**Background**

A plant that builds long steel structures moves them between halls on hired low loaders. Routes change with each order, so rails are ruled out. It needs a heavy-duty trackless electric transfer cart, battery-driven, with one operator on foot. We are a steel fabricator and will build 20 a year. Our cutting table takes plates of 3000 x 1500 mm; our lathe takes 500 mm between centres and our mill 1600 mm.

**Goals**

- Carry 30 t, centred across the cart, half on each of two cross seats at 6225 mm centres. Each seat is at least 350 mm wide and 3.5 m long.
- Travel at 10 m/min or more with full load, for 5 hours on a charge.
- Turn round inside a clear circle of 18 m diameter.
- Draw up to within 0.5 m of a wall or machine.
- Works cost of no more than EUR 90,000.

**Constraints**

- Hall gates and parking bay: the cart is at most 4.5 m wide and 11 m long. Seats no higher than 1050 mm.
- Indoor concrete floor, up to 50 mm out of level across the cart. Ground clearance at least 45 mm.
- The deck takes 5 kN on any 300 mm square.
- The empty cart is lifted on crane hooks and weighs no more than 18 t.
- The site's charger gives 72 V and up to 50 A. Battery ventilation to EN 62485-3.
- The battery must come out without a crane.
- People work around the cart: it must sense obstacles ahead, and be stoppable by hand at every corner.
- A failed handset must not strand it, and a dead cart must be towable.

**Design reasoning**

**What 30 t does to the cart**

I allow 15 t for the cart, so 45 t rolls. With a rolling resistance of 0.03, that takes 45,000 x 9.81 x 0.03 = 13.2 kN. The hardest case is not straight running but a spin from rest, when loaded swivel wheels must first swing round.

**Standing and turning**

1. **Two fixed drive wheels steer by their difference in speed; two swivel units follow.** Four steered units would each need a steering motor and its controls, which works against the cost aim. Turning about the middle of the drive axle, the farthest corner sweeps 7.83 m, a circle of 15.7 m.

2. **The supports stand close to the seats.** The drive axle is 880 mm inboard of the tail seat, and the swivels are 725 mm outboard of the head seat. The payload puts 19 t on the axle and 11 t on the swivels; with the cart's own mass that is about 28 t and 17 t.

3. **A rocker carries both swivels, so the frame stands on three points.** Four rigid corners would leave a wheel unloaded on a floor 50 mm out. The rocker tilts 2 degrees each way. With both trails turned inward the wheels are 2600 mm apart, which still allows 2600 x tan 2° = 91 mm.

**Wheels and drive**

4. **Drive wheels of 500 x 380 with poured polyurethane treads.** At 14.5 t each, which allows a little for a load off centre, the load on diameter x width is 142,000 / (500 x 380) = 0.75 N/mm². Each swivel has twin wheels of 350 x 150, at 0.8 N/mm². A single one would see 1.6. Twins also turn at different speeds as the swivel swings.

5. **A 7.5 kW, 1600 rpm motor and a 200:1 reducer for each drive wheel.** This gives 8 rpm, or 12.6 m/min. Rated torque is 44.8 x 200 x 0.93 = 8.3 kN m, with 15 kN m for seconds; the reducer is rated 10 kN m, and twice that for starts. Straight running needs 13.2 x 0.25 / 2 = 1.7 kN m a wheel. The loaded spin needs about 13 kN m, an estimate still to be tested, and it sets the motor.

6. **Two flanged stubs instead of a through shaft.** A through shaft would be some 950 mm long and our lathe takes 500; the longer stub is 485. Twelve M20 bolts at 180 kN clamp each stub to the hub. By friction alone they hold 12 x 180 x 0.1 x 0.092 = 19.9 kN m, against 15.

7. **Bearings in cast-steel angle boxes, bolted up into V saddles.** The V carries the load on two faces, and the whole unit drops out below. Welded saddles are never true, so a ground liner on each foot sets the wheel's toe and camber. The inner spherical roller bearing locates the shaft; the outer one floats.

**The rocker**

8. **An S355 tube of 300 x 100 x 16 with two 30 mm belly plates.** With the trails outward, each end lifts 83 kN at 1.7 m, so the middle carries 141 kN m. The tube alone (331 cm³) would see 426 N/mm² and yield. The bellies bring the lower edge to about 135. A 100 mm pin in self-lubricating bushes carries the rocker.

9. **Short rocker ends, welded on after machining.** The rocker is 3.4 m long and our mill takes 1600 mm. Each 600 mm end is welded to its slewing-ring pad, milled, then butt-welded to the beam.

**Frame and load seats**

10. **Side girders 600 deep, tied by cross webs, under a 15 mm deck.** Bending from the payload peaks over the drive axle, at 147 kN x 0.88 m = 129 kN m. From the saddles' crowns to the deck it is only 298 mm there, from the middle of one plate to the middle of the other. If the two side girders take it all, their 120 x 15 saddles see 129 / 0.298 / 3.6 = 120 N/mm². At the head seat it is 108 kN x 0.725 m = 78 kN m. Over the 505 mm between trough floor and lower flanges, that is 52 N/mm² in two 100 x 15 flanges. Diagonals close the span's underside, because on three supports the frame itself must resist the twist of a load that is not quite centred.

11. **Load beams sunk in troughs.** Standing on the deck, their tops would be at 1035 mm, 15 below the limit. In the troughs they are at 940. The trough walls also hold them lengthwise, so four M12 bolts are enough to keep each down.

12. **15 mm deck.** The widest unsupported field, over the battery, spans 1103 mm. 5 kN on a 300 mm strip gives 123 N/mm²; by the same cautious sum a 10 mm plate would reach 276, past the yield point of S235.

**Energy, gas and cables**

13. **36 sealed lead-acid cells, 72 V and 300 Ah.** Lithium would save mass that this cart doesn't need to save, at a higher price. Running takes 13.2 kN x 0.21 m/s / 0.8 = 3.5 kW; five hours use 17.5 of 21.6 kWh.

14. **The battery slides out of the tail.** It runs on two rails. Stop screws let it out 400 mm to reach the main fuse; with them removed it leaves on a pallet truck. Eight notches under the deck vent 420 cm², more than twice what EN 62485-3 asks for 36 cells gassing at 3 A. The beacon and charge socket share this bay, so both are types that make no spark.

15. **No cable runs to the rocker or swivels.** Power and signals run in separate 70 mm conduits. Only two looms pass a hinge, at the button panel.

16. **Stopping and recovery.** There is a stop button at each corner and one on the panel, and a scanner at each end. A held creep button gives 3 m/min and shortens the field to 0.3 m. A wired pendant backs up the radio. One hand lever releases both brakes for towing.

**How each family is made, at 20 carts a year**

- Webs, ribs and bulkheads: laser-cut S235. Side webs come in five lengths, the longest 2858 mm, with joints behind ribs.
- Deck strips, flanges, rails, posts, lifting bosses and towing eyes: sawn stock, which needs no tooling and isn't bound by the table.
- Drive wheel cores and bearing boxes: sand-cast steel with 1.5 degrees of draft, then milled.
- Stubs, axles and pin: turned 42CrMo4, with ground seats.
- Corner guards: sawn TPU profile.
- Bought: motors, reducers, bearings, slewing rings, lifting points, cells and controls.

**Assembly and service**

1. Weld the frame upside down, turn it, add the deck and towing eyes, tap the lifting threads through deck and bosses, and paint. Screw in the lifting points.
2. Build each drive unit on the bench, grind its liners to suit, lift it into its saddles and fit the torque bolt.
3. Build the swivels on the rocker, lift it in and drive the pin home.
4. Wire the cabinet on the bench, shim it and bolt it into the head end.
5. Fit stops and scanners, and pull the cables.
6. Slide in the battery and connect its plug; fit beams and guards.

**Check against the brief**

- Payload 30 t on seats 6225 apart: to be tested. The pieces worked out above have room, but not every piece in the load path is worked out. Load beams, trough floors, bulkheads, pivot lugs, rocker pin, slewing rings, swivel legs and axles, drive stubs and bearings must follow before release.
- Seats 420 x 4000 at 940 mm: met. The beams' lifting eyes stand 62 mm proud and must be unscrewed under a flat load.
- Speed: met, 12.6 m/min.
- Five hours: to be tested. On paper, driving takes 81% of the charge; brakes, controls and spins come on top. Lead-acid traction cells should give only about 80% in regular use, so larger cells are needed unless the rolling resistance is measured well below 0.03.
- Turning circle: 15.7 m by geometry; the spin from rest with full load is to be tested.
- Width 4033 mm over screw heads, length 10,000 mm over the towing eyes: met.
- Floor 50 mm out: met, 91 mm.
- Clearance: to be tested. The reducers clear the floor by 55 mm with unloaded treads, which may lose 10 at most to squash and wear together. If they lose more, the cart needs larger drive wheels or slimmer reducers.
- Deck load: met, 123 N/mm².
- Empty mass: about 15 t, an estimate; to be weighed.
- Hook lifting: to be tested, with twice the load. Four screw-in lifting points stand on the deck. Their M48 threads run through it into bosses of 200 x 100 x 80, welded to side web and bulkhead. Bars behind windows in the side webs would see about 165 N/mm² if only two of four slings carry. Lifting points should bear twice their load without yielding, and 2 x 165 = 330 is past the yield point of S235. Nor could a hook hang plumb under a bar, because the trough floor and the load beam reach out over it. Each point is rated 15 t, and half the cart is about 7.8 t, or 11 t with the slings at 45 degrees; slings of 5.5 m or more stay steeper. At twice 7.8 t, or 153 kN, a boss's 7 mm seams see 153,000 / (460 x 7) = 48 N/mm². The 50 mm from thread to web put another 153 x 50 / 80 = 96 kN on the lower seam, which is 68 N/mm². Even added up, 116 is below the 136 at which S235 yields in shear. The sideways part of a slanting pull goes into the deck.
- 72 V, 50 A charging: met; the socket is rated 80 A.
- Battery ventilation: 420 cm², against 170 asked for cells gassing at 3 A. That the site's charger keeps them to 3 A isn't shown; we need its charging curve from the buyer.
- Battery removal and control without the handset: provided.
- Towing: to be tested. One lever frees both brakes, but the reducers and motors turn along. Each end has a towing eye, a 120 x 25 flat welded onto the deck, with a 40 mm hole for a shackle. Rolling takes 13.2 kN. If the swivels skid sideways at a friction of 0.5 before they swing, they take 17 x 9.81 x 0.5 = 83 kN. The eye is sized for 120 kN, which leaves 23 kN for the drives' drag. It then sees 120,000 / (80 x 25) = 60 N/mm² across the hole and 120,000 / (2 x 30 x 25) = 80 in shear beyond it, and its 7 mm seams see 120,000 / (520 x 7) = 33. The swing from rest and the drag both have to be measured.
- Drawing up to 0.5 m: to be tested. Obstacle sensing: not met yet, and to be tested. The scanners look ahead at about 0.72 m height, so low objects and the cart's sides rely on the operator. A scanner must sit at each corner instead, low enough to see a person lying down and reaching 5 m, halfway along the side. The present ones reach only 3 m, so that takes four new ones, with fields worked out from the stopping distance, spins included.
- Stops at every corner: met.
- Cost: not costed, so the EUR 90,000 isn't shown; purchase prices and shop hours have to be added up before release. Passive swivels, lead-acid cells and stock sections serve it.

Two more points to watch: the loaded spin uses about 13 of 15 kN m, and each 100 mm that the load sits off centre adds 0.9 t to one drive wheel.

The model that follows still lacks the corner scanners. They hold up its release.

design.py (build123d, millimetres) builds the pieces and their assembly, and ends with product, the parts list, where each made piece names the folder of its shop programs. Part 1 of 4:

FILE: design.py
"""Trackless battery transfer cart for 30 t. x runs across, y from the control end to the drive end, z up from the floor."""

import math
from functools import cache
from itertools import combinations

from build123d import *


# ---- Frame
LENGTH, WIDTH, DECK_T = 9800, 4000, 15
SILL, WALL = 170, 600  # underside of the girders above the floor; their depth
TOP = SILL + WALL  # underside of the deck
PLATE = 12  # webs, ribs, cross members
FLANGE_W, FLANGE_T = 100, 15
WEB_Z, WEB_H = SILL + FLANGE_T, WALL - FLANGE_T
RIB_TOP, RIB_FOOT, RIB_HOLE, RIB_HOLE_AT = 80, 40, 48, (38, 55)
WEB_OUT = WIDTH / 2 - RIB_TOP
WEB_X, WEB_IN = WEB_OUT - PLATE / 2, WEB_OUT - PLATE
END_T, END_OUT = 10, LENGTH / 2 - 10
END_IN = END_OUT - END_T
POST_LONG, POST_SHORT, POST_T = 100, RIB_TOP, 8
POST_Y = END_IN - POST_LONG
CASTOR_X, CASTOR_Y = 1500, -3400
WHEEL_X, AXLE_Y, WHEEL_D = 1630, 2670, 500
AXLE_Z = WHEEL_D / 2
GIRDER_X = 2 * WHEEL_X - WEB_X  # inner wheel girder
BEAM_YS, BEAM_W, BEAM_H, BEAM_T = (-2675, 3550), 420, 250, 15
BEAM_WEB_Y, BEAM_CAP_W, BEAM_CAP_IN = 140, 400, 10
BEAM_CORE = BEAM_H - 2 * BEAM_T
BEAM_BOLTS, BEAM_BOLT_HOLE = [(x, y) for x in (-1750, 1750) for y in (-80, 80)], 16  # wide, as the welds shrink
BEAM_STIFFENER_XS = (-1500, -500, 500, 1500)
EYE_X, EYE_PAD = 1000, 60  # a pad under the top takes the rest of the thread
TROUGH_W, TROUGH_Z = 430, SILL + 520
TROUGH_WALLS = [y + way * (TROUGH_W + PLATE) / 2 for y in BEAM_YS for way in (-1, 1)]
LIFTING_BOSS, LIFTING_THREAD, LIFTING_SHANK = (100, 200, 80), 48, 75  # under the deck, in the corners between side webs and trough walls
LIFTING_X = WEB_IN - LIFTING_BOSS[0] / 2
LIFTING_YS = (TROUGH_WALLS[1] + (PLATE + LIFTING_BOSS[1]) / 2, TROUGH_WALLS[2] - (PLATE + LIFTING_BOSS[1]) / 2)
HEAD_WALL = 2 * CASTOR_Y - TROUGH_WALLS[0]
SADDLE_RIB = 360  # ribs on each side of the drive axle
RIB_PITCH = (AXLE_Y - SADDLE_RIB - TROUGH_WALLS[1]) / 5
SPAN_YS = [TROUGH_WALLS[1] + k * RIB_PITCH for k in range(1, 5)]
RIB_YS = [HEAD_WALL, *TROUGH_WALLS, *SPAN_YS, AXLE_Y - SADDLE_RIB, AXLE_Y + SADDLE_RIB]
BULKHEAD_YS = [HEAD_WALL, *TROUGH_WALLS]  # the last one closes the battery bay
CROSS_YS = [*SPAN_YS, AXLE_Y + SADDLE_RIB]
WEB_SEAMS = [-END_IN, HEAD_WALL, SPAN_YS[0], SPAN_YS[-1], AXLE_Y + SADDLE_RIB, END_IN]  # butt welds behind ribs, for a 3 m table
DECK_FIELDS = [(-LENGTH / 2, BEAM_YS[0] - TROUGH_W / 2, 2), (BEAM_YS[0] + TROUGH_W / 2, BEAM_YS[1] - TROUGH_W / 2, 5), (BEAM_YS[1] + TROUGH_W / 2, LENGTH / 2, 1)]  # from, to, strips; wide flats, butt-welded and ground flush
NOTCH_TOP, NOTCH_FOOT, NOTCH_H, NOTCH_GAP = 430, 860, 140, 980  # clears the swivel wheels; the flange is left out over the gap
SEAT, LINER_T = 160, 4  # from the drive axle to each foot of its boxes; the liner on that foot
SADDLE_SEAT = SEAT + LINER_T
SADDLE_T, SADDLE_W, SADDLE_R, SADDLE_LEG = 15, 120, 25, 475
SADDLE_BOLTS, SADDLE_BOLT_OUT = (245, 315), 30  # down each foot from where both feet's planes meet; out from the web's middle
SPANNER_R = 60  # half-round cut-outs in the web, over the saddle bolts
APEX = AXLE_Z + SADDLE_SEAT * math.sqrt(2)
APEX_OUT = APEX + SADDLE_T * math.sqrt(2)
CROWN = APEX_OUT - (SADDLE_R + SADDLE_T) * (math.sqrt(2) - 1)
BRACE_FOOT, BRACE_HEAD = 150, 340  # ends of the slanting ribs, from the axle
BRACE_L = math.hypot(BRACE_HEAD - BRACE_FOOT, TOP - APEX_OUT + BRACE_FOOT)
BRACE_LEAN = math.degrees(math.asin((BRACE_HEAD - BRACE_FOOT) / BRACE_L))
BRACE_GAP = 3  # root gap at each square end, which the weld fills
STRINGER_H, STRINGER_W, STRINGER_T, STRINGER_XS = 200, 75, 8, (500, 1150)
LIGHTENING_D, LIGHTENING_XS = 300, (790, 1530)
DIAGONAL, DIAGONAL_ANGLE, DIAGONAL_BACK = (80, 60, 5, 10), 22, 55  # chevrons close the span's underside against twist
DIAGONAL_L = WEB_IN / math.cos(math.radians(DIAGONAL_ANGLE))
NODE_L, NODE_W = 500, 180  # the plate under each chevron's point
CONDUIT_D, CONDUIT_T, CONDUIT_X, CONDUIT_Z = 70, 3, 150, 635
HEAD_CONDUIT, TAIL_CONDUIT = (HEAD_WALL - 40, SPAN_YS[-1] + 40), (1900, TROUGH_WALLS[3] + 40)
CONDUIT_HANGER_Y = 2000
FIT_UP = 1  # a cut hole is this much wider all round than the tube that lies in it
CABINET_BAY, BATTERY_BAY, OPENING_H, CABINET_OPENING = 502, 800, 425, 450  # half widths; height of both end openings
OPENING_R, OPENING_FOOT_R = 8, 15
GAS_VENT_W, GAS_VENT_H, GAS_VENT_R, GAS_VENT_XS = 120, 45, 15, (100, 300, 500, 700)  # 420 cm2 at the battery bay's roof, where EN 62485-3 asks 170 for 36 cells gassing at 3 A
GLAND_D, GLAND_PITCH, GLAND_ROOM, WAY_Y, WAY_Z = 12, 1.5, 22, 4200, 500  # cable glands in the bay walls
STAY_W, STAY_X, STAY_Y = 60, 1740, 4600  # stays that grip the leads to the stop buttons, and above the battery
PILOT_LEAD_X = -560

# ---- Fittings of the frame
GUARD_SIDE, GUARD_END, GUARD_T, GUARD_R = 125, 100, 12, 10
GUARD_SCREW_ZS = [SILL + WALL / 2 + k * 180 for k in (-1.5, -0.5, 0.5, 1.5)]
GUARD_SCREW_X, GUARD_SCREW_Y = WIDTH / 2 - 40, END_OUT - 62
TOWING_X, TOWING_W, TOWING_T, TOWING_LAP, TOWING_OUT = 120, 120, 25, 200, 100  # off the middle, so that a shackle clears the scanner
TOWING_HOLE, TOWING_HOLE_OUT = 40, 50
STOP_Y, STOP_Z = 4620, SILL + 480
BEZEL, BEZEL_SCREW, CUP_W, CUP_H, CUP_D = 120, 100, 72, 78, 42
SHEET, SHEET_R, BRACKET_T = 2, 2, 3
SCANNER_Z, BRACKET_W, BRACKET_H, BRACKET_D = SILL + 485, 70, 106, 72
BRACKET_SCREWS = [(-20, 80), (20, 80)]
SCANNER_W, SCANNER_BASE, SCANNER_H, SCANNER_OUT, SCANNER_SCREW, SCANNER_LEAD = 60, 40, 86, 39, 20, 24
ALARM_X, ALARM_Z, ALARM_W, ALARM_H = 240, SILL + 505, 80, 50
CHARGE_X, CHARGE_Z = 660, SILL + 525
STIRRUP_W, STIRRUP_H, STIRRUP_D, STIRRUP_T, SOCKET_SCREW = 110, 60, 56, 4, 30
METER_Z, METER_W, METER_H, METER_SCREW = SILL + 466, 56, 24, 23  # the meter under the head's alarm, and the tag under the tail's
BUTTON_HOLE = 22.3  # IEC 60947-5-1
WALL_RUN_Z = 345  # cables run along both walls of the battery bay at this height
RELEASE_AT, RELEASE_SCREWS = (4845, WALL_RUN_Z), [(30, 29), (100, -29)]  # y and z of the brakes' release lever on the bay's right wall; it swings out of the opening
RELEASE_L, RELEASE_GRIP, RELEASE_PIN, RELEASE_BACK = 235, 24, 16, 125
RELEASE_WAY_X, RELEASE_WAY_Z, RELEASE_WAY_D = 765, 440, 44  # its two cables pass the bulkheads here

# ---- Drive unit
TREAD_W, TREAD_T, TREAD_R = 380, 25, 14  # 14.5 t a wheel: 0.75 N/mm2 on diameter x width
CORE_D, HUB_D, HUB_L, DISC_T, RIM_T, DRAFT = WHEEL_D - 2 * TREAD_T, 240, 340, 40, 40, 1.5
HUB_BORE, HUB_BORE_L = 118, 230  # cored from one side only, so that the closed end takes the riser
STUB_FLANGE, STUB_FLANGE_T, STUB_CIRCLE, STUB_FILLET = 230, 30, 184, 8
PILOT_D, PILOT_L, PILOT_PLAY = 130, 10, 0.15
HUB_BOLT, HUB_BOLTS, HUB_THREAD = 20, 12, 35  # class 12.9 at 620 N m, 180 kN each, on bare, dry faces: 20000 N m at a friction of 0.1, for 15000 peak
SHAFT_D, SHAFT_PRESS, JOURNAL_D, JOURNAL_SLIP = 120, 0.03, 110, 0.03  # m6 under the bearings, g6 in the reducer
KEY_W, KEY_H, KEY_L, KEY_DEPTH, KEY_HUB = 28, 16, 220, 10, 6.4  # DIN 6885, two opposite
BEARING_D, BEARING_W, BEARING_PLAY = 180, 46, 0.06  # 23024
NECK_D, SEAL_D, SEAL_W, SLEEVE_L = 135, 160, 12, 90
NECK_L = WEB_X - WHEEL_X - HUB_L / 2 - BEARING_W / 2  # from the hub's face to the bearing's shoulder
BOX_W, BOX_R, FOOT_T, FOOT_L, FOOT_FROM, FOOT_THREAD = 100, 130, 48, 360, 120, 32
CAP_D, CAP_T, CAP_CIRCLE, CAP_FLOAT = 256, 12, 220, 2
RETAINER_D, RETAINER_T, RETAINER_SCREW, RETAINER_GAP = 132, 12, 28, 2
REDUCER_X = GIRDER_X - BEARING_W / 2 - SLEEVE_L
REDUCER_L, REDUCER_FACE, REDUCER_R, REDUCER_NOSE, REDUCER_WALL = 250, 320, 195, 125, 17
IDLE_STUB_L = NECK_L + BEARING_W - RETAINER_GAP
DRIVE_STUB_L = IDLE_STUB_L + SLEEVE_L + REDUCER_L
KEY_Z = NECK_L + BEARING_W + SLEEVE_L + REDUCER_L / 2
STAGES = [(5, 68, 14, 33, 123), (3, 85, 14, 127, 182), (2, 95, 14, 185, 217)]  # module, wheel, pinion, face from, to: 200 : 1
GEAR_AT = [sum(m * (wheel + pinion) / 2 for m, wheel, pinion, *_ in STAGES[:k]) for k in range(4)]
MOTOR_FLANGE, MOTOR_CIRCLE, MOTOR_SPIGOT, MOTOR_FLANGE_T = 300, 265, 230, 14  # IEC FF265
MOTOR_SHAFT, MOTOR_SHAFT_L, MOTOR_KEY = 38, 80, (8, 10, 70)  # IEC 60072, frame 132
MOTOR_D, MOTOR_L, MOTOR_JOURNAL, ROTOR_D, STACK = 200, 330, 40, 110, (80, 270)
GLAND_UP, GLAND_END, GLANDS = 140, MOTOR_L - 50, (-32, 14, 38)
LEVER_UP, LEVER_AT, ANCHOR_AT = 190, MOTOR_L + 45, GLAND_END - 35  # the brake's release lever, and the lug for its cable
TORQUE_ARM, LUG_T, BUFFER_D, BUFFER_FREE, BUFFER_H, BUFFER_WASHER = 650, 30, 80, 33, 30, 12
HANGER, HANGER_T, HANGER_OVER = 120, 12, 60
HANGER_X, HANGER_Y = REDUCER_X - REDUCER_L / 2, AXLE_Y - TORQUE_ARM
HANGER_Z = AXLE_Z + LUG_T / 2 + BUFFER_H
HANGER_L = GIRDER_X - PLATE / 2 - HANGER_X + HANGER_OVER

# ---- Swivels and rocker
CASTOR_D, CASTOR_W, TRAIL = 350, 150, 200
CASTOR_Z = CASTOR_D / 2
SWIVEL_ANGLES = {-1: -120, 1: 30}  # of each trail, from +x
LEG_T, LEG_TOP, LEG_BOSS, LEG_GAP = 60, 250, 75, 8
CASTOR_IN = LEG_T / 2 + LEG_GAP
CASTOR_CORE_D, CASTOR_SHOULDER = CASTOR_D - 2 * TREAD_T, 112
TAPER_BORE, TAPER_D, TAPER_W, TAPER_CUP, TAPER_CONE = 70, 125, 26.25, 21, 24  # 30214
CONE_IN, CONE_OUT, CUP_PRESS, CONE_SLIP = 52, 164, 0.07, 0.02  # backs of the two cones, from the leg's middle; the cups' interference; the cones slide on g6
AXLE_SEAT, AXLE_PRESS, AXLE_END, SPACER_D, LOCKNUT_D, LOCKNUT_T = 72, 0.1, CONE_OUT + 18, 90, 92, 14
HUB_CAP_D, HUB_CAP_T, HUB_CAP_CIRCLE = 180, 4, 156
SWIVEL_Z, SWIVEL_D, SWIVEL_T, SPIGOT_H = CASTOR_D + 10, 275, 30, 5
RING_Z = SWIVEL_Z + SWIVEL_T
RING_D, RING_BORE, RING_RACE, RING_H, RING_STEP, RING_CIRCLES, RING_SCREWS = 360, 200, 280, 60, 10, (232, 328), 12
RING_BALL, RING_NIPPLE_Z = 25, 30
PAD_D, PAD_BORE, PAD_T = 400, 270, 40
PAD_TAIL = 360  # from the swivel's axis; the bellies lap it with fillet welds of 12 all round, so that they pull on the pad and not on the tube's wall
PAD_Z = RING_Z + RING_H - SPIGOT_H
ROCKER_W, ROCKER_H, ROCKER_T, ROCKER_R, ROCKER_L = 300, 100, 16, 32, 2 * CASTOR_X + PAD_D
ROCKER_END_L = 600  # each end is welded to its pad, milled, and then butt-welded to the beam, as the mill takes 1600
WELD_BEVEL, ROOT_FACE = 30, 2  # that seam is a single V of 60 degrees to ISO 9692-1, welded right through on a backing, and tested by ultrasound
BEVEL_L = (ROCKER_T - ROOT_FACE) * math.tan(math.radians(WELD_BEVEL))
BACKING_T, BACKING_PLAY, BACKING_VENT = 15, 1, 30
ROCKER_Z, PIVOT_Z, ROCK = PAD_Z + PAD_T, 345, 2
BELLY_L, BELLY_FLAT, BELLY_H, BELLY_END, BELLY_T, BELLY_Y = 2480, 500, 290, 60, 30, 100
BOSS_D, BUSH_D, BUSH_L, BUSH_RIM, BUSH_RIM_T, BUSH_PRESS = 180, 120, 90, 150, 10, 0.08
PIN_D, PIN_PLAY, PIN_L = 100, 0.3, 490  # welding boss and collars and pressing the bushes in take up to 0.2 of the play
PIN_COLLAR_D, PIN_COLLAR_L, PIN_COLLAR_IN = 210, 60, ROCKER_W / 2 + BUSH_RIM_T + 1  # both collars are welded into their lugs on one mandrel
PIN_COLLAR_OUT = PIN_COLLAR_IN + PIN_COLLAR_L
PIVOT_LUG_T = 40
PIVOT_LUG_OUT = PIN_COLLAR_IN + (PIN_COLLAR_L + PIVOT_LUG_T) / 2
PIVOT_LUG_SIDE, PIN_WAY = 370, 140
KEEPER_W, KEEPER_H, KEEPER_IN, KEEPER_SCREW, KEEPER_THREAD = 150, 56, 12, 48, 32
KEEPER_Z = PIVOT_Z - PIN_D / 2 + KEEPER_IN - KEEPER_H / 2
ROCKER_BAY = TROUGH_WALLS[0] - HEAD_WALL - PLATE
ROCKER_STOP_T = 40
ROCKER_STOP_Z = PIVOT_Z + (ROCKER_Z + ROCKER_H - PIVOT_Z) / math.cos(math.radians(ROCK)) + (STRINGER_XS[1] + ROCKER_STOP_T / 2) * math.tan(math.radians(ROCK))

# ---- Battery
CELL_W, CELL_D, CELL_H, CELL_ROWS, POST_PITCH, POST_H = 158, 174, 330, (9, 4), 90, 12
MAT_T, PACKED_T, PACKER_L, PACKER_H, PACKER_Z = 5, 4, 680, 60, 255  # strips of the mat's rubber wedge the cells in
BATTERY_H, BATTERY_T = 400, 6
BATTERY_W, BATTERY_D = (count * cell + 2 * (PACKED_T + BATTERY_T) for count, cell in zip(CELL_ROWS, (CELL_W, CELL_D)))
BATTERY_Y, BATTERY_Z = END_IN - 2 - BATTERY_D / 2, SILL - 15
VENT_D, VENT_PITCH, VENT_Z, LIFT_HOLE, LIFT_Z, PULL_D, PULL_X = 46, 350, 185, 64, 345, 24, 530
CELL_Z = BATTERY_Z + BATTERY_T + MAT_T
RAIL, RAIL_T, RAIL_Z, RAIL_BOLTS, RAIL_HOLE = 70, 10, SILL + 70, (-280, 280), 14
RAIL_L, RAIL_Y = 660, BATTERY_Y + 20  # off the box's middle, so that the box seats one way round only
RAIL_BOLT_X = (BATTERY_BAY + BATTERY_W / 2) / 2
RUNNER_W, RUNNER_NOSE, DRAW = 60, (60, 12), 400  # a slot lets the box out this far; beyond that, it rides on a pallet truck
GUIDE_T, GUIDE_PLAY, BACK_STOP, HOLD_DOWN_W = 12, 1, 40, 60  # the guides are welded in with the box as their gauge
FUSE_X, FUSE_Z, FUSE_SCREW = -400, 377, 64  # inside the box's outer wall, above the cells
LEAD_GLAND_D, LEAD_GLAND_L, LEAD_GLAND_YS = 25, 9, (4804, 4846)  # plus and minus leave through the box's left side, level with the fuse
CONNECTOR_AT, CHARGE_FUSE_AT, CONNECTOR_SCREW = (4605, WALL_RUN_Z), (4790, 572), 44  # y and z on the bay's left wall; the plug and its leads come out under the fuse
CONNECTOR_W, CONNECTOR_L, CONNECTOR_T, CONNECTOR_POLE, PLUG_HANDLE = 70, 90, 33, 17, 135
CLEAT_W, CLEAT_H, CHARGE_D, CHARGE_PITCH = 30, CONNECTOR_T, 9, 20  # twin cleats hold each pair of cables to the frame
WALL_CLEAT_YS = (3950, 4175, 4400)  # the feeders on the left wall, the release cables on the right
BULKHEAD_CLEATS, CHARGE_CLEATS = [(470, CONDUIT_Z), (600, 490)], [(4600, CHARGE_FUSE_AT[1]), (4490, 470)]  # the first of each lies on a level run, the second on a drop

# ---- Cabinet; its gear is placed by x and height on the back plate
CABINET_W, CABINET_H, CABINET_D, CABINET_Y, CABINET_Z = 800, 400, 350, -END_IN + 10, SILL + 15
BAR, BAR_L, BACK_T = 20, CABINET_W - 2 * SHEET, 6  # the back plate spreads the controllers' heat
BAR_ZS = (SHEET + BAR / 2, CABINET_H - SHEET - BAR / 2)
DOOR_OPENING = CABINET_H - 2 * (SHEET + BAR)
DOOR_W, DOOR_X, DOOR_GAP = 391, 197.5, 1.5
DOOR_PIVOT = DOOR_X + DOOR_W / 2 - BAR / 2
DOOR_SWING = 2 * math.degrees(math.atan2(CABINET_W / 2 - SHEET - DOOR_PIVOT, BAR / 2))
DOOR_DOG, DOOR_EYE = 5.5, 5.8
TONGUE_W, TONGUE_H = 24, 280  # the button panel swings like the door, which traps its tongue against the mullion
LEAF_H, LEAF_D = DOOR_OPENING - 2 * DOOR_GAP, BAR - SHEET
BACK_SCREW_XS = (-360, 0, 360)
MULLION_W, MULLION_T = 40, 4
LOUVRE_W, LOUVRE_H, LOUVRE_YS, LOUVRE_ZS = 6, 60, range(180, 330, 20), (70, 330)  # air slots in both sides
LOCK_X, LOCK_Z, LOCK_W, LOCK_H, LOCK_FLATS, CAM_L, CAM_T = 50, 200, 26, 92, 20, 42, 3
MOUNT, MOUNT_T, MOUNT_Z, MOUNT_YS = 100, 8, 180, (60, 290)
SHIM_W, SHIM_T = 60, CABINET_BAY - CABINET_W / 2 - MOUNT  # picked to suit the bay as welded
BUTTON_XS, BUTTON_ZS = [-310 + 80 * k for k in range(4)], (287, 195)
PENDANT_AT = (-335, 108)
AERIAL_AT, AERIAL_L = (-240, 250), 75  # x and y under the floor
CONTROLLER_AT, CONTROLLER_SCREWS = [(-315, 140), (-165, 140)], [(x, y) for x in (-58, 58) for y in (-92, 92)]
CONTACTOR_AT, CONTACTOR_SCREWS = {"line": (-48, 180), "main": (-48, 72)}, [(0, -34), (0, 34)]
PRECHARGE_AT, PRECHARGE_SCREWS = (-40, 262), [(-31, 0), (31, 0)]
ISOLATOR_AT, ISOLATOR_SCREWS, ISOLATOR_REACH = (58, 150), [(0, -82), (0, 82)], CABINET_D - 45
CONVERTER_AT, CONVERTER_SCREWS = (172, 90), [(0, -46), (0, 46)]
RECEIVER_AT, RECEIVER_SCREWS = (-320, 330), [(-54, 0), (54, 0)]
BOARD_AT, BOARD_W, BOARD_H, BOARD_T, STANDOFF = (315, 95), 120, 90, 1.6, 10
BOARD_SCREWS = [(x, y) for x in (-55, 55) for y in (-40, 40)]
BOARD_TERMINALS = {"supply": (-53, 22), "commands": (-53, 0), "coil": (-53, -22), "feedback": (53, 24), "left brake": (53, 3), "right brake": (53, -22)}
DIN_AT, DIN_L, DIN_SCREWS = (250, 215), 280, [(-130, 0), (130, 0)]  # EN 60715, 35 x 7.5
SAFETY_AT, SAFETY_RAIL_L, SAFETY_SCREWS = (320, 322), 120, [(-50, 0), (50, 0)]
TERMINALS_X, TERMINAL_WAYS, TERMINAL_PITCH, BREAKER_X, PLC_X = 176, 12, 8, 236, 309
ENTRY_AT, ENTRY_CUT, ENTRY_T = [(-CONDUIT_X, 330), (CONDUIT_X, 330)], (144, 40), 10
ENTRY_SCREWS = [(x, y) for x in (-82, 82) for y in (-22, 22)]
POWER_D, MOTOR_CABLE_D = 17, 27  # 95 mm2; 3 x 35 mm2
POWER_HOLES = [(-54, MOTOR_CABLE_D), (-18, MOTOR_CABLE_D), (22, POWER_D), (56, POWER_D)]  # x, cable
SIGNAL_HOLES = [(-60 + 20 * k, y) for y in (9, -9) for k in range(7)]

# ---- Standard fasteners
PITCH = {3: 0.5, 4: 0.7, 5: 0.8, 6: 1, 8: 1.25, 10: 1.5, 12: 1.75, 14: 2, 16: 2, 20: 2.5}
CLEAR = {3: 3.4, 4: 4.5, 5: 5.5, 6: 6.6, 8: 9, 10: 11, 12: 13.5, 14: 15.5, 16: 17.5, 20: 22}
HEXAGONS = {12: (18, 7.5), 16: (24, 10), 20: (30, 12.5)}  # across flats, head
FLANGE_HEADS = {8: (13, 8.1, 18, 1.2), 10: (15, 9.2, 22.3, 1.5), 12: (16, 11.5, 26.6, 1.8)}  # DIN 6921: across flats, head, flange, its edge
SOCKET_HEADS = {14: (21, 12), 20: (30, 17)}  # head, key
BUTTON_HEADS = {3: (5.7, 1.65, 2), 4: (7.6, 2.2, 2.5), 5: (9.5, 2.75, 3), 6: (10.5, 3.3, 4), 8: (14, 4.4, 5)}  # head, height, key

UP, DOWN = (Align.CENTER, Align.CENTER, Align.MIN), (Align.CENTER, Align.CENTER, Align.MAX)
CORNER, STANDING, HANGING = (Align.MIN, Align.MIN), (Align.CENTER, Align.MIN), (Align.CENTER, Align.MAX)
SIDES = (-1, 1)


def polar(d, count, start=0):
    return [(d / 2 * math.cos(a), d / 2 * math.sin(a)) for a in (math.radians(start + 360 * k / count) for k in range(count))]


def shifted(at, points):
    return [(at[0] + x, at[1] + y) for x, y in points]


def tap_drill(d):
    return round(d - PITCH[d] + 0.001, 1)


def blind_thread(d, depth):
    """A tapped blind hole at each current location, drilled three pitches deeper."""
    Cylinder(d / 2, depth, align=DOWN, mode=Mode.SUBTRACT)
    Cylinder(tap_drill(d) / 2, depth + 3 * PITCH[d], align=DOWN, mode=Mode.SUBTRACT)


def half_section(points):
    """Half the section of a round piece, as (radius, z)."""
    with BuildSketch(Plane.XZ) as section:
        Polygon(*points, align=None)
    return section.sketch


def u_section(plane, width, height, t, r):
    """A bent U of these outside sizes, standing on the plane's origin."""
    with BuildSketch(plane) as section:
        RectangleRounded(width, 2 * height, r + t, align=STANDING)
        with Locations((0, t)):
            RectangleRounded(width - 2 * t, 2 * height, r, align=STANDING, mode=Mode.SUBTRACT)
        Rectangle(width, height, align=STANDING, mode=Mode.INTERSECT)
    return section.sketch


def flat_bar(length, width, t):
    with BuildPart() as bar:
        Box(length, width, t, align=UP)
    return bar.part


def angle_section(w, h, t):
    with BuildSketch() as section:
        Polygon((0, 0), (w, 0), (w, t), (t, t), (t, h), (0, h), align=None)
    return section.sketch


def box_section(w, h, t, r):
    with BuildSketch() as section:
        RectangleRounded(w, h, r)
        RectangleRounded(w - 2 * t, h - 2 * t, r - t, mode=Mode.SUBTRACT)
    return section.sketch


# ================================================================ Side girders


def saddle_notch():
    with BuildSketch() as notch:
        Polygon((-APEX_OUT, 0), (APEX_OUT, 0), (0, APEX_OUT), align=None)
        fillet(notch.vertices().sort_by(Axis.Y)[-1], SADDLE_R + SADDLE_T)
        down = (sum(SADDLE_BOLTS) / 2 + LINER_T + SADDLE_T) / math.sqrt(2)
        with Locations(*[(side * down, APEX_OUT - down) for side in SIDES]):
            Circle(SPANNER_R)
    return notch.sketch


def swivel_notch():
    with BuildSketch() as notch:
        Polygon((-NOTCH_FOOT / 2, 0), (NOTCH_FOOT / 2, 0), (NOTCH_TOP / 2, NOTCH_H), (-NOTCH_TOP / 2, NOTCH_H), align=None)
        fillet(notch.vertices().group_by(Axis.Y)[-1], 40)
    return notch.sketch


def girder_web(start, end, outer=True):
    """The web between two stations along the cart, with the openings that fall there."""
    saddle, swivel = saddle_notch(), swivel_notch()
    within = lambda ys: [y - start for y in ys if start < y < end]
    with BuildPart() as web:
        with BuildSketch():
            Rectangle(end - start, WEB_H, align=CORNER)
            for x in within([AXLE_Y]):
                with Locations((x, -WEB_Z)):
                    add(saddle, mode=Mode.SUBTRACT)
            for x in within([CASTOR_Y]):
                with Locations((x, 0)):
                    add(swivel, mode=Mode.SUBTRACT)
            for x in within(BEAM_YS):
                with Locations((x, TROUGH_Z - FLANGE_T - WEB_Z)):
                    Rectangle(TROUGH_W, WEB_H, align=STANDING, mode=Mode.SUBTRACT)
            for x in within([-STOP_Y, STOP_Y]):
                with Locations((x, STOP_Z - WEB_Z)):
                    RectangleRounded(CUP_W + 6, CUP_H + 6, 4, mode=Mode.SUBTRACT)
                    with GridLocations(BEZEL_SCREW, BEZEL_SCREW, 2, 2):
                        Circle(5 / 2, mode=Mode.SUBTRACT)  # M5
        extrude(amount=PLATE / 2, both=True)
    return web.part


def make_head_web():
    return girder_web(*WEB_SEAMS[0:2])


def make_swivel_web():
    return girder_web(*WEB_SEAMS[1:3])


def make_span_web():
    return girder_web(*WEB_SEAMS[2:4])


def make_drive_web():
    return girder_web(*WEB_SEAMS[3:5])


def make_tail_web():
    return girder_web(*WEB_SEAMS[4:6])


HEAD_FLANGE_L = CASTOR_Y - NOTCH_GAP / 2 + POST_Y
SADDLE_FOOT = APEX_OUT - SILL - FLANGE_T / 2  # from the axle to where the flanges meet the saddle
SPAN_FLANGE_L = AXLE_Y - SADDLE_FOOT - CASTOR_Y - NOTCH_GAP / 2
TAIL_FLANGE_L = POST_Y - AXLE_Y - SADDLE_FOOT


def bevelled_flange(length):
    """Its far end lies on the saddle's leg, at 45 degrees."""
    with BuildPart() as flange:
        with BuildSketch(Plane.XZ):
            Polygon((0, 0), (length - FLANGE_T / 2, 0), (length + FLANGE_T / 2, FLANGE_T), (0, FLANGE_T), align=None)
        extrude(amount=FLANGE_W / 2, both=True)
    return flange.part


def make_head_flange():
    return flat_bar(HEAD_FLANGE_L, FLANGE_W, FLANGE_T)


def make_span_flange():
    return bevelled_flange(SPAN_FLANGE_L)


def make_tail_flange():
    return bevelled_flange(TAIL_FLANGE_L)


def tapered_rib(height, foot, holed=True):
    with BuildPart() as rib:
        with BuildSketch():
            Polygon((0, 0), (foot, 0), (RIB_TOP, height), (0, height), align=None)
            if holed:
                with Locations((RIB_HOLE_AT[0], height - RIB_HOLE_AT[1])):
                    Circle(RIB_HOLE / 2, mode=Mode.SUBTRACT)
        extrude(amount=PLATE / 2, both=True)
    return rib.part


def make_rib():
    return tapered_rib(WEB_H, RIB_FOOT)


def make_crown_rib():
    return tapered_rib(TOP - CROWN, (SADDLE_W - PLATE) / 2)


def make_slanting_rib():
    return tapered_rib(BRACE_L - 2 * BRACE_GAP, (SADDLE_W - PLATE) / 2, holed=False)


def make_saddle():
    """The inner apex is the origin; the legs run along -x and -y."""
    with BuildPart() as saddle:
        with BuildSketch() as section:
            Polygon((0, 0), (-SADDLE_LEG, 0), (-SADDLE_LEG, SADDLE_T), (SADDLE_T, SADDLE_T), (SADDLE_T, -SADDLE_LEG), (0, -SADDLE_LEG), align=None)
            fillet(section.vertices().sort_by_distance((0, 0))[0], SADDLE_R)
            fillet(section.vertices().sort_by_distance((SADDLE_T, SADDLE_T))[0], SADDLE_R + SADDLE_T)
        extrude(amount=SADDLE_W / 2, both=True)
        for down in SADDLE_BOLTS:
            with Locations(Plane((-down - LINER_T, SADDLE_T, SADDLE_BOLT_OUT), z_dir=(0, 1, 0)), Plane((SADDLE_T, -down - LINER_T, SADDLE_BOLT_OUT), z_dir=(1, 0, 0))):
                Hole(CLEAR[20] / 2, SADDLE_T)
    return saddle.part


# ================================================================ Inner grid


def half_cross_member(bulkhead):
    with BuildPart() as web:
        with BuildSketch():
            Rectangle(WEB_IN, WEB_H, align=CORNER)
            with Locations((CONDUIT_X, CONDUIT_Z + FIT_UP - WEB_Z)):
                Circle(CONDUIT_D / 2 + FIT_UP, mode=Mode.SUBTRACT)
            if bulkhead:
                with Locations((0, PIVOT_Z - WEB_Z)):
                    Circle(PIN_WAY / 2, mode=Mode.SUBTRACT)  # the rocker pin passes here
                with Locations((RELEASE_WAY_X, RELEASE_WAY_Z - WEB_Z)):
                    Circle(RELEASE_WAY_D / 2, mode=Mode.SUBTRACT)
            else:
                with Locations(*[(x - STRINGER_W / 2, WEB_H) for x in STRINGER_XS]):
                    Rectangle(STRINGER_W + 1, STRINGER_H, align=HANGING, mode=Mode.SUBTRACT)
                with Locations(*[(x, WEB_H / 2 - 30) for x in LIGHTENING_XS]):
                    Circle(LIGHTENING_D / 2, mode=Mode.SUBTRACT)
        extrude(amount=PLATE / 2, both=True)
    return web.part


def make_bulkhead():
    return half_cross_member(True)


def make_battery_bulkhead():
    """Its notches let the cells' gas out under the deck, into the open channel beside the load beam."""
    web = make_bulkhead()
    with BuildPart() as bulkhead:
        add(web)
        with BuildSketch():
            with Locations(*[(x, WEB_H) for x in GAS_VENT_XS]):
                RectangleRounded(GAS_VENT_W, 2 * GAS_VENT_H, GAS_VENT_R)
            with Locations(*shifted((0, -WEB_Z), BULKHEAD_CLEATS)):
                Circle(6 / 2)  # M6
        extrude(amount=PLATE, both=True, mode=Mode.SUBTRACT)
    return bulkhead.part


def make_cross_web():
    return half_cross_member(False)


def make_cross_flange():
    return flat_bar(2 * WEB_X - FLANGE_W, FLANGE_W, FLANGE_T)


def make_diagonal():
    """Mitred for its twin and for the side web, whose welds seal it."""
    section, slant = box_section(*DIAGONAL), math.radians(DIAGONAL_ANGLE)
    mitre = Plane((0, 0, 0), z_dir=(-math.sin(slant), 0, math.cos(slant)))
    with BuildPart() as diagonal:
        extrude(Pos(0, 0, -DIAGONAL[0]) * section, amount=DIAGONAL_L + 2 * DIAGONAL[0])
        split(bisect_by=mitre, keep=Keep.TOP)
        split(bisect_by=mitre.offset(WEB_IN), keep=Keep.BOTTOM)
    return diagonal.part


def make_node_plate():
    return flat_bar(NODE_L, NODE_W, FLANGE_T)


def channel(length):
    with BuildPart() as stringer:
        with BuildSketch():
            Rectangle(STRINGER_H, STRINGER_W, align=STANDING)
            with Locations((0, STRINGER_T)):
                Rectangle(STRINGER_H - 2 * STRINGER_T, STRINGER_W, align=STANDING, mode=Mode.SUBTRACT)
        extrude(amount=length / 2, both=True)
    return stringer.part


HEAD_BAY_L, TAIL_BAY_L = END_IN + HEAD_WALL - PLATE / 2, END_IN - TROUGH_WALLS[3] - PLATE / 2


def make_span_stringer():
    return channel(TROUGH_WALLS[2] - TROUGH_WALLS[1] - PLATE)


def make_head_stringer():
    return channel(HEAD_BAY_L)


def make_wheel_girder():
    return girder_web(SPAN_YS[-1] + PLATE / 2, CROSS_YS[-1] - PLATE / 2)


def plain_plate(width, height, t=PLATE):
    with BuildPart() as plate:
        with BuildSketch():
            Rectangle(width, height, align=STANDING)
        extrude(amount=t / 2, both=True)
    return plate.part


def make_wheel_box_wall():
    return plain_plate(WEB_X - GIRDER_X - PLATE, WEB_H)


def make_trough_rib():
    return plain_plate(TROUGH_W, TROUGH_Z - FLANGE_T - WEB_Z)


def make_trough_floor():
    with BuildPart() as floor:
        Box(2 * WEB_OUT, TROUGH_W, FLANGE_T, align=UP)
        with Locations(*BEAM_BOLTS):
            Hole(BEAM_BOLT_HOLE / 2)
    return floor.part


def make_lifting_boss():
    with BuildPart() as boss:
        Box(*LIFTING_BOSS, align=DOWN)
        Hole(LIFTING_THREAD / 2)  # M48, tapped in one with the deck
    return boss.part


def bay_wall(length, holes):
    """From the end plate inward; holes gives the places for each diameter."""
    with BuildPart() as wall:
        with BuildSketch():
            Rectangle(length, WEB_H, align=CORNER)
            with Locations((END_IN - WAY_Y, WAY_Z - WEB_Z)):
                Circle(GLAND_D / 2, mode=Mode.SUBTRACT)  # M12 x 1.5
            for d, places in holes.items():
                with Locations(*places):
                    Circle(d / 2, mode=Mode.SUBTRACT)
        extrude(amount=PLATE / 2, both=True)
    return wall.part


def make_cabinet_bay_wall():
    return bay_wall(HEAD_BAY_L, {CLEAR[10]: [(END_IN + CABINET_Y + y, CABINET_Z + MOUNT_Z - WEB_Z) for y in MOUNT_YS]})


FUSE_SCREWS, CONNECTOR_SCREWS = [(side * FUSE_SCREW, 0) for side in SIDES], [(0, side * CONNECTOR_SCREW) for side in SIDES]


def make_battery_bay_wall():
    """Both walls are tapped alike: M5 for socket and fuse, M6 for the cleats and the release lever."""
    threads = {5: shifted(CONNECTOR_AT, CONNECTOR_SCREWS) + shifted(CHARGE_FUSE_AT, FUSE_SCREWS),
               6: [(y, WALL_RUN_Z) for y in WALL_CLEAT_YS] + CHARGE_CLEATS + shifted(RELEASE_AT, [(-back, up) for back, up in RELEASE_SCREWS])}
    return bay_wall(TAIL_BAY_L, {d: [(END_IN - y, z - WEB_Z) for y, z in places] for d, places in threads.items()})


def make_cable_stay():
    """The origin is on the gland's axis."""
    with BuildPart() as stay:
        with BuildSketch():
            Rectangle(STAY_W, TOP - STOP_Z, align=STANDING)
            Circle(STAY_W / 2)
            Circle(GLAND_D / 2, mode=Mode.SUBTRACT)  # M12 x 1.5
        extrude(amount=-PLATE)
    return stay.part


def make_pivot_gusset():
    length = ROCKER_BAY / 2 - PIVOT_LUG_OUT
    with BuildPart() as gusset:
        with BuildSketch():
            Polygon((0, 0), (0, -PIVOT_LUG_SIDE), (length, 30 - WEB_H), (length, 0), align=None)
        extrude(amount=PLATE / 2, both=True)
    return gusset.part


CLAMP_HOLE = 7  # pieces too wide for the vise are screwed to the mill's table
PAD_CLAMPS, WHEEL_CLAMPS = polar(PAD_D - 20, 2, 60) + polar(PAD_D - 20, 2, 120), polar(306, 6, 30)


def make_pivot_lug():
    """The origin is on the pin's axis; the collar bears on the top of its hole."""
    half, top, bottom = CABINET_BAY + 30, TOP - PIVOT_Z, -150
    with BuildPart() as lug:
        with BuildSketch():
            Polygon((-half, top), (-half, top - PIVOT_LUG_SIDE), (bottom, bottom), (-bottom, bottom), (half, top - PIVOT_LUG_SIDE), (half, top), align=None)
            with Locations(*[(side * CONDUIT_X, CONDUIT_Z - PIVOT_Z) for side in SIDES]):
                Circle(CONDUIT_D / 2 + 2, mode=Mode.SUBTRACT)
            with Locations((0, -2 * FIT_UP)):
                Circle(PIN_COLLAR_D / 2 + 2 * FIT_UP, mode=Mode.SUBTRACT)
        extrude(amount=-PIVOT_LUG_T)
    return lug.part


KEEPER_SCREWS = [(side * KEEPER_SCREW, KEEPER_Z - PIVOT_Z) for side in SIDES]
PIN_COLLAR_PROFILE = [(PIN_D / 2, 1), (PIN_D / 2 + 1, 0), (PIN_COLLAR_D / 2 - 2, 0), (PIN_COLLAR_D / 2, 2),
                      (PIN_COLLAR_D / 2, PIN_COLLAR_L - 2), (PIN_COLLAR_D / 2 - 2, PIN_COLLAR_L), (PIN_D / 2 + 1, PIN_COLLAR_L), (PIN_D / 2, PIN_COLLAR_L - 1)]


def make_pivot_collar():
    section = half_section(PIN_COLLAR_PROFILE)
    with BuildPart() as collar:
        revolve(section, axis=Axis.Z)
        with Locations(*[(x, y, PIN_COLLAR_L) for x, y in KEEPER_SCREWS]):
            blind_thread(16, KEEPER_THREAD)
    return collar.part


def make_rocker_stop():
    with BuildPart() as stop:
        with BuildSketch() as outline:
            Rectangle(ROCKER_BAY, TOP - ROCKER_STOP_Z, align=STANDING)
            chamfer(outline.vertices().group_by(Axis.Y)[-1], 15)  # clears the welds between bulkheads and deck
        extrude(amount=ROCKER_STOP_T / 2, both=True)
    return stop.part


def conduit(start, end):
    with BuildPart() as tube:
        with BuildSketch():
            Circle(CONDUIT_D / 2)
            Circle(CONDUIT_D / 2 - CONDUIT_T, mode=Mode.SUBTRACT)
        extrude(amount=end - start)
    return tube.part


def make_head_conduit():
    return conduit(*HEAD_CONDUIT)


def make_tail_conduit():
    return conduit(*TAIL_CONDUIT)


def make_conduit_bush():
    """Pushed over the tube's end, which lies on z = 0; its lip guards the cables."""
    grip, bore = CONDUIT_D / 2 - 0.3, CONDUIT_D / 2 - CONDUIT_T
    return turned([(bore, 0), (grip, 0), (grip, -18), (grip + 3, -18), (grip + 3, 3), (grip + 1, 5), (bore + 2, 5), (bore, 3)])


def make_conduit_hanger():
    with BuildPart() as hanger:
        with BuildSketch():
            with Locations((0, TOP - CONDUIT_Z)):
                Rectangle(2 * (CONDUIT_X + CONDUIT_D), TOP - CONDUIT_Z + CONDUIT_D, align=HANGING)
            with Locations(*[(side * CONDUIT_X, FIT_UP) for side in SIDES]):
                Circle(CONDUIT_D / 2 + FIT_UP, mode=Mode.SUBTRACT)
        extrude(amount=PLATE / 2, both=True)
    return hanger.part


def make_torque_hanger():
    section = box_section(HANGER, HANGER, HANGER_T, 2 * HANGER_T)
    with BuildPart() as hanger:
        extrude(section, amount=HANGER_L)
        with Locations(Plane((-HANGER / 2, 0, HANGER_L - HANGER_OVER), z_dir=(-1, 0, 0))):
            Hole(CLEAR[20] / 2, HANGER_T)
    return hanger.part


DRAW_SCREWS = [-DRAW / 2, DRAW / 2]  # either end of a rail can lie at the mouth, where the stop screw goes


def make_battery_rail():
    section = angle_section(RAIL, RAIL, RAIL_T)
    with BuildPart() as rail:
        extrude(section, amount=RAIL_L / 2, both=True)
        for d, zs in ((RAIL_HOLE, RAIL_BOLTS), (10, DRAW_SCREWS)):  # M10
            with Locations(*[Plane((BATTERY_BAY - RAIL_BOLT_X, 0, z), z_dir=(0, -1, 0)) for z in zs]):
                Hole(d / 2, RAIL_T)
    return rail.part


def make_battery_guide():
    """Side guide and back stop; x runs from the bay's wall, y to the mouth."""
    side, half = BATTERY_BAY - BATTERY_W / 2 - RUNNER_W - GUIDE_PLAY, RAIL_L / 2
    with BuildPart() as guide:
        with BuildSketch():
            Polygon((0, half), (0, -half - BACK_STOP), (HOLD_DOWN_W, -half - BACK_STOP), (HOLD_DOWN_W, -half), (side, -half), (side, half - 40), (side - 6, half), align=None)
        extrude(amount=GUIDE_T / 2, both=True)
    return guide.part


def make_hold_down():
    return flat_bar(RAIL_L + BACK_STOP, HOLD_DOWN_W, GUIDE_T)


# ================================================================ Deck, ends and load beams


def deck_strip(start, end, strips):
    return flat_bar(WIDTH, (end - start) / strips, DECK_T)


def make_head_deck():
    return deck_strip(*DECK_FIELDS[0])


def make_span_deck():
    return deck_strip(*DECK_FIELDS[1])


def make_lifting_deck():
    """The span's first strip; its last is the same, turned round."""
    strip, (start, end, strips) = make_span_deck(), DECK_FIELDS[1]
    with BuildPart() as deck:
        add(strip)
        with Locations(*[(side * LIFTING_X, LIFTING_YS[0] - start - (end - start) / strips / 2) for side in SIDES]):
            Hole(LIFTING_THREAD / 2)  # M48
    return deck.part


def make_tail_deck():
    return deck_strip(*DECK_FIELDS[2])


def make_towing_eye():
    """The deck's edge lies on y = 0, the hole beyond it."""
    with BuildPart() as eye:
        with Locations((0, (TOWING_OUT - TOWING_LAP) / 2)):
            Box(TOWING_W, TOWING_LAP + TOWING_OUT, TOWING_T, align=UP)
        fillet(eye.edges().filter_by(Axis.Z).group_by(Axis.Y)[-1], 30)
        with Locations((0, TOWING_HOLE_OUT)):
            Hole(TOWING_HOLE / 2)
    return eye.part


def end_plate(opening, windows=(), meter=False, tag=False):
    """Half an end, from the middle outward; the halves meet behind the scanner"""
    with BuildPart() as plate:
        with BuildSketch() as outline:
            Rectangle(WIDTH / 2, WALL, align=CORNER)
            RectangleRounded(2 * opening, 2 * OPENING_H, OPENING_R, mode=Mode.SUBTRACT)
            fillet(outline.vertices().sort_by_distance((opening, 0))[0], OPENING_FOOT_R)
            with Locations((0, SCANNER_Z + SCANNER_LEAD - SILL)):
                Circle(GLAND_ROOM / 2, mode=Mode.SUBTRACT)
            with Locations((BRACKET_SCREWS[1][0], SCANNER_Z + BRACKET_SCREWS[1][1] - SILL)):
                Circle(5 / 2, mode=Mode.SUBTRACT)  # M5
            with Locations(*[(GUARD_SCREW_X, z - SILL) for z in GUARD_SCREW_ZS]):
                Circle(8 / 2, mode=Mode.SUBTRACT)  # M8
            for x, z in windows:
                with Locations((x, z - SILL)):
                    RectangleRounded(ALARM_W, ALARM_H, 4, mode=Mode.SUBTRACT)
            with Locations((ALARM_X, METER_Z - SILL)):
                if meter:
                    Circle(GLAND_D / 2, mode=Mode.SUBTRACT)  # M12 x 1.5
                if meter or tag:
                    with GridLocations(2 * METER_SCREW, 0, 2, 1):
                        Circle(3 / 2, mode=Mode.SUBTRACT)  # M3
        extrude(amount=END_T / 2, both=True)
    return plate.part


def make_left_head_plate():
    return end_plate(CABINET_OPENING)


def make_right_head_plate():
    return end_plate(CABINET_OPENING, [(ALARM_X, ALARM_Z)], meter=True)


def make_left_tail_plate():
    return end_plate(BATTERY_BAY, [(ALARM_X, ALARM_Z), (CHARGE_X, CHARGE_Z)], tag=True)


def make_right_tail_plate():
    return end_plate(BATTERY_BAY)


def make_corner_post():
    section = angle_section(POST_LONG, POST_SHORT, POST_T)
    with BuildPart() as post:
        extrude(section, amount=WALL / 2, both=True)
        with Locations(*[Plane((GUARD_SCREW_Y - POST_Y, 0, z - SILL - WALL / 2), z_dir=(0, -1, 0)) for z in GUARD_SCREW_ZS]):
            Hole(8 / 2, POST_T)  # M8
    return post.part


def make_corner_guard():
    """The origin is the frame's corner; the long leg lies on the side, along +x."""
    section = angle_section(GUARD_SIDE, GUARD_END, GUARD_T)
    with BuildPart() as guard:
        extrude(Pos(-GUARD_T, -GUARD_T) * section, amount=WALL / 2, both=True)
        fillet(guard.edges().filter_by(Axis.Z).sort_by_distance((-GUARD_T, -GUARD_T))[0], GUARD_R)
        for z in (z - SILL - WALL / 2 for z in GUARD_SCREW_ZS):
            with Locations(Plane((END_OUT - GUARD_SCREW_Y, -GUARD_T, z), z_dir=(0, -1, 0)), Plane((-GUARD_T, WIDTH / 2 - GUARD_SCREW_X, z), z_dir=(-1, 0, 0))):
                Hole(CLEAR[10] / 2, GUARD_T)
    return guard.part


def beam_plate(holes, d):
    with BuildPart() as plate:
        Box(WIDTH, BEAM_W, BEAM_T, align=UP)
        with Locations(*holes):
            Hole(d / 2)
    return plate.part


def make_beam_base():
    return beam_plate(BEAM_BOLTS, 12)  # M12


EYES = [(side * EYE_X, 0) for side in SIDES]


def make_beam_top():
    return beam_plate(EYES, 16)  # M16


def make_eye_pad():
    with BuildPart() as pad:
        Box(EYE_PAD, EYE_PAD, BEAM_T, align=DOWN)
        Hole(16 / 2)  # M16, tapped in one with the top
    return pad.part

def make_beam_web():
    return flat_bar(WIDTH - 2 * (BEAM_CAP_IN + BEAM_T), BEAM_CORE, PLATE)


def make_beam_cap():
    return plain_plate(BEAM_CAP_W, BEAM_CORE, BEAM_T)


def make_beam_stiffener():
    return plain_plate(2 * BEAM_WEB_Y - PLATE, BEAM_CORE)


# ================================================================ Small sheet work


def pan(width, height, depth):
    """A tray with four folded edges, face down on z = 0."""
    edge = SHEET + SHEET_R
    across, along = u_section(Plane.XZ, width, depth, SHEET, SHEET_R), u_section(Plane.YZ, height, depth, SHEET, SHEET_R)
    with BuildPart() as tray:
        extrude(across, amount=height / 2 - edge, both=True)
        extrude(along, amount=width / 2 - edge, both=True)
    return tray.part


def make_stop_cup():
    tray = pan(CUP_W, CUP_H, CUP_D)
    with BuildPart() as cup:
        add(tray)
        Hole(BUTTON_HOLE / 2)
    return cup.part


def make_stop_bezel():
    with BuildPart() as bezel:
        with BuildSketch():
            RectangleRounded(BEZEL, BEZEL, 4)
            RectangleRounded(CUP_W - 2 * SHEET, CUP_H - 2 * SHEET, 2, mode=Mode.SUBTRACT)
            with GridLocations(BEZEL_SCREW, BEZEL_SCREW, 2, 2):
                Circle(CLEAR[5] / 2, mode=Mode.SUBTRACT)
        extrude(amount=SHEET)
    return bezel.part


def make_tag_plate():
    with BuildPart() as tag:
        with BuildSketch():
            RectangleRounded(METER_W, METER_H, 3)
            with GridLocations(2 * METER_SCREW, 0, 2, 1):
                Circle(CLEAR[3] / 2, mode=Mode.SUBTRACT)
        extrude(amount=SHEET)
    return tag.part


def make_scanner_bracket():
    """Shelf, back and hood; the back lies on z = 0, y is up from the shelf's underside."""
    section = u_section(Plane.YZ.shift_origin((0, BRACKET_H / 2, 0)), BRACKET_H, BRACKET_D, BRACKET_T, BRACKET_T)
    with BuildPart() as bracket:
        extrude(section, amount=BRACKET_W / 2, both=True)
        fillet(bracket.edges().filter_by(Axis.Y).group_by(Axis.Z)[-1], 8)
        with Locations(*BRACKET_SCREWS):
            Hole(CLEAR[5] / 2)
        with Locations((0, SCANNER_LEAD)):
            Hole(GLAND_D / 2)  # M12 x 1.5
        with Locations(*[Plane((side * SCANNER_SCREW, 0, SCANNER_OUT), z_dir=(0, -1, 0)) for side in SIDES]):
            Hole(CLEAR[4] / 2, BRACKET_T)
    return bracket.part


def make_window_stirrup():
    section = u_section(Plane.XZ, STIRRUP_W, STIRRUP_D, STIRRUP_T, STIRRUP_T)
    with BuildPart() as stirrup:
        extrude(section, amount=STIRRUP_H / 2, both=True)
        Hole(BUTTON_HOLE / 2)
        with GridLocations(2 * SOCKET_SCREW, 0, 2, 1):
            Hole(4 / 2)  # M4
    return stirrup.part


# ================================================================ Drive unit


def shaft_keyway(length):
    with BuildSketch(Plane.YZ.offset(JOURNAL_D / 2 - KEY_DEPTH)) as slot:
        SlotOverall(length, KEY_W, rotation=90)
    return slot.sketch


RETAINER_SCREWS, RETAINER_DEPTH = [(0, -RETAINER_SCREW), (0, RETAINER_SCREW)], 32
HUB_SCREWS = polar(STUB_CIRCLE, HUB_BOLTS)
PILOT_R, SEAT_R, SLIP_R, SHOULDER_FILLET = (PILOT_D - PILOT_PLAY) / 2, (SHAFT_D + SHAFT_PRESS) / 2, (JOURNAL_D - JOURNAL_SLIP) / 2, 1.5
STUB_FLANGE_PROFILE = [(PILOT_R - 1, -PILOT_L), (PILOT_R, 1 - PILOT_L), (PILOT_R, 0), (STUB_FLANGE / 2 - 1, 0), (STUB_FLANGE / 2, 1), (STUB_FLANGE / 2, STUB_FLANGE_T - 1), (STUB_FLANGE / 2 - 1, STUB_FLANGE_T)]
IDLE_STUB_PROFILE = [(NECK_D / 2, STUB_FLANGE_T), (NECK_D / 2, NECK_L - 3), (NECK_D / 2 - 1, NECK_L), (SEAT_R, NECK_L), (SEAT_R, IDLE_STUB_L - 3), (SEAT_R - 1, IDLE_STUB_L)]
DRIVE_STUB_PROFILE = [*IDLE_STUB_PROFILE, (SLIP_R, IDLE_STUB_L), (SLIP_R, DRIVE_STUB_L - 5), (SLIP_R - 2, DRIVE_STUB_L)]
STUB_FILLETS = {IDLE_STUB_PROFILE[0]: STUB_FILLET, IDLE_STUB_PROFILE[3]: SHOULDER_FILLET, DRIVE_STUB_PROFILE[6]: SHOULDER_FILLET}


def stub(profile):
    """Its flange lies on the hub at z = 0; a seal runs on the neck, and each seat has a lead-in and a shoulder."""
    end = profile[-1][1]
    with BuildPart() as shaft:
        with BuildSketch(Plane.XZ) as section:
            Polygon((0, -PILOT_L), *STUB_FLANGE_PROFILE, *profile, (0, end), align=None)
            for corner in filter(STUB_FILLETS.get, profile):
                fillet(section.vertices().sort_by_distance(corner)[0], STUB_FILLETS[corner])
        revolve(axis=Axis.Z)
        with Locations(*HUB_SCREWS):
            Hole(CLEAR[HUB_BOLT] / 2)
        with Locations(*[(x, y, end) for x, y in RETAINER_SCREWS]):
            blind_thread(16, RETAINER_DEPTH)
    return shaft.part


def make_idle_stub():
    return stub(IDLE_STUB_PROFILE)


def make_drive_stub():
    blank, keyway = stub(DRIVE_STUB_PROFILE), shaft_keyway(KEY_L)
    with BuildPart() as shaft:
        add(blank)
        for turn in (0, 180):
            extrude(Rot(0, 0, turn) * Pos(0, 0, KEY_Z) * keyway, amount=KEY_H, mode=Mode.SUBTRACT)
    return shaft.part


def make_drive_key():
    section = shaft_keyway(KEY_L - 0.2)
    with BuildPart() as key:
        extrude(section, amount=KEY_H)
    return key.part


def wheel_casting(stock=0):
    """The core as it leaves the sand, parted at its middle; stock lies on the hub's faces."""
    lean = math.tan(math.radians(DRAFT))
    hub, rim, half, web = HUB_D / 2, CORE_D / 2, TREAD_W / 2, DISC_T / 2
    upper = [(0, HUB_L / 2 + stock), (hub - stock * lean, HUB_L / 2 + stock), (hub + (HUB_L / 2 - web) * lean, web), (rim - RIM_T, web), (rim - RIM_T + (half - web) * lean, half), (rim - half * lean, half)]
    with BuildPart() as casting:
        with BuildSketch(Plane.XZ) as section:
            Polygon(*upper, (rim, 0), *[(r, -z) for r, z in upper[::-1]], align=None)
            fillet([v for v in section.vertices() if abs(abs(v.Y) - web) < 0.01], 16)
        revolve(axis=Axis.Z)
    return casting.part


def hub_hollow(beyond=0):
    """The room of the sand core, which runs this far beyond the hub's lower face."""
    lean = math.tan(math.radians(DRAFT))
    with BuildPart() as hollow:
        with Locations((0, 0, -HUB_L / 2 - beyond)):
            Cone(HUB_BORE / 2 + beyond * lean, HUB_BORE / 2 - HUB_BORE_L * lean, HUB_BORE_L + beyond, align=UP)
        fillet(hollow.edges().group_by(Axis.Z)[-1], 30)
    return hollow.part


PILOT_DEPTH = PILOT_L + 2


def make_drive_wheel_core():
    casting, hollow = wheel_casting(), hub_hollow()
    with BuildPart() as core:
        add(casting)
        add(hollow, mode=Mode.SUBTRACT)
        for face in (Plane.XY.offset(HUB_L / 2), (-Plane.XY).offset(HUB_L / 2)):
            with Locations(face):
                Hole(PILOT_D / 2, PILOT_DEPTH)  # H8
                Cone(PILOT_D / 2, PILOT_D / 2 + 1, 1, align=DOWN, mode=Mode.SUBTRACT)
                with Locations(*HUB_SCREWS):
                    blind_thread(HUB_BOLT, HUB_THREAD)
        with Locations(*WHEEL_CLAMPS):
            Hole(CLAMP_HOLE / 2)
    return core.part


def tread(d, width, draft):
    inner, lean = d / 2 - TREAD_T, width / 2 * math.tan(math.radians(draft))
    with BuildPart() as tyre:
        with BuildSketch(Plane.XZ) as section:
            Polygon((inner - lean, -width / 2), (d / 2, -width / 2), (d / 2, width / 2), (inner - lean, width / 2), (inner, 0), align=None)
            fillet(section.vertices().group_by(Axis.X)[-1], TREAD_R)
        revolve(axis=Axis.Z)
    return tyre.part


def make_drive_tread():
    return tread(WHEEL_D, TREAD_W, DRAFT)


def ring_profile(outer, bore, length, edge):
    """Half the section of a bush whose outer edges are chamfered."""
    return [(bore / 2, 0), (outer / 2 - edge, 0), (outer / 2, edge), (outer / 2, length - edge), (outer / 2 - edge, length), (bore / 2, length)]


SLEEVE_PROFILE = ring_profile(NECK_D, JOURNAL_D + 0.2, SLEEVE_L, 1.5)


def turned(profile):
    section = half_section(profile)
    with BuildPart() as piece:
        revolve(section, axis=Axis.Z)
    return piece.part


def make_spacer_sleeve():
    return turned(SLEEVE_PROFILE)


def make_shaft_retainer():
    with BuildPart() as retainer:
        with BuildSketch():
            Circle(RETAINER_D / 2)
            with Locations(*RETAINER_SCREWS):
                Circle(CLEAR[16] / 2, mode=Mode.SUBTRACT)
        extrude(amount=RETAINER_T)
    return retainer.part


BOX_STOCK = 4
CAP_SCREWS, CAP_THREAD = polar(CAP_CIRCLE, 4, 0), 22
BOX_NIPPLE = Plane((*polar(2 * BOX_R + 4, 1, 225)[0], 0), z_dir=(-1, -1, 0))
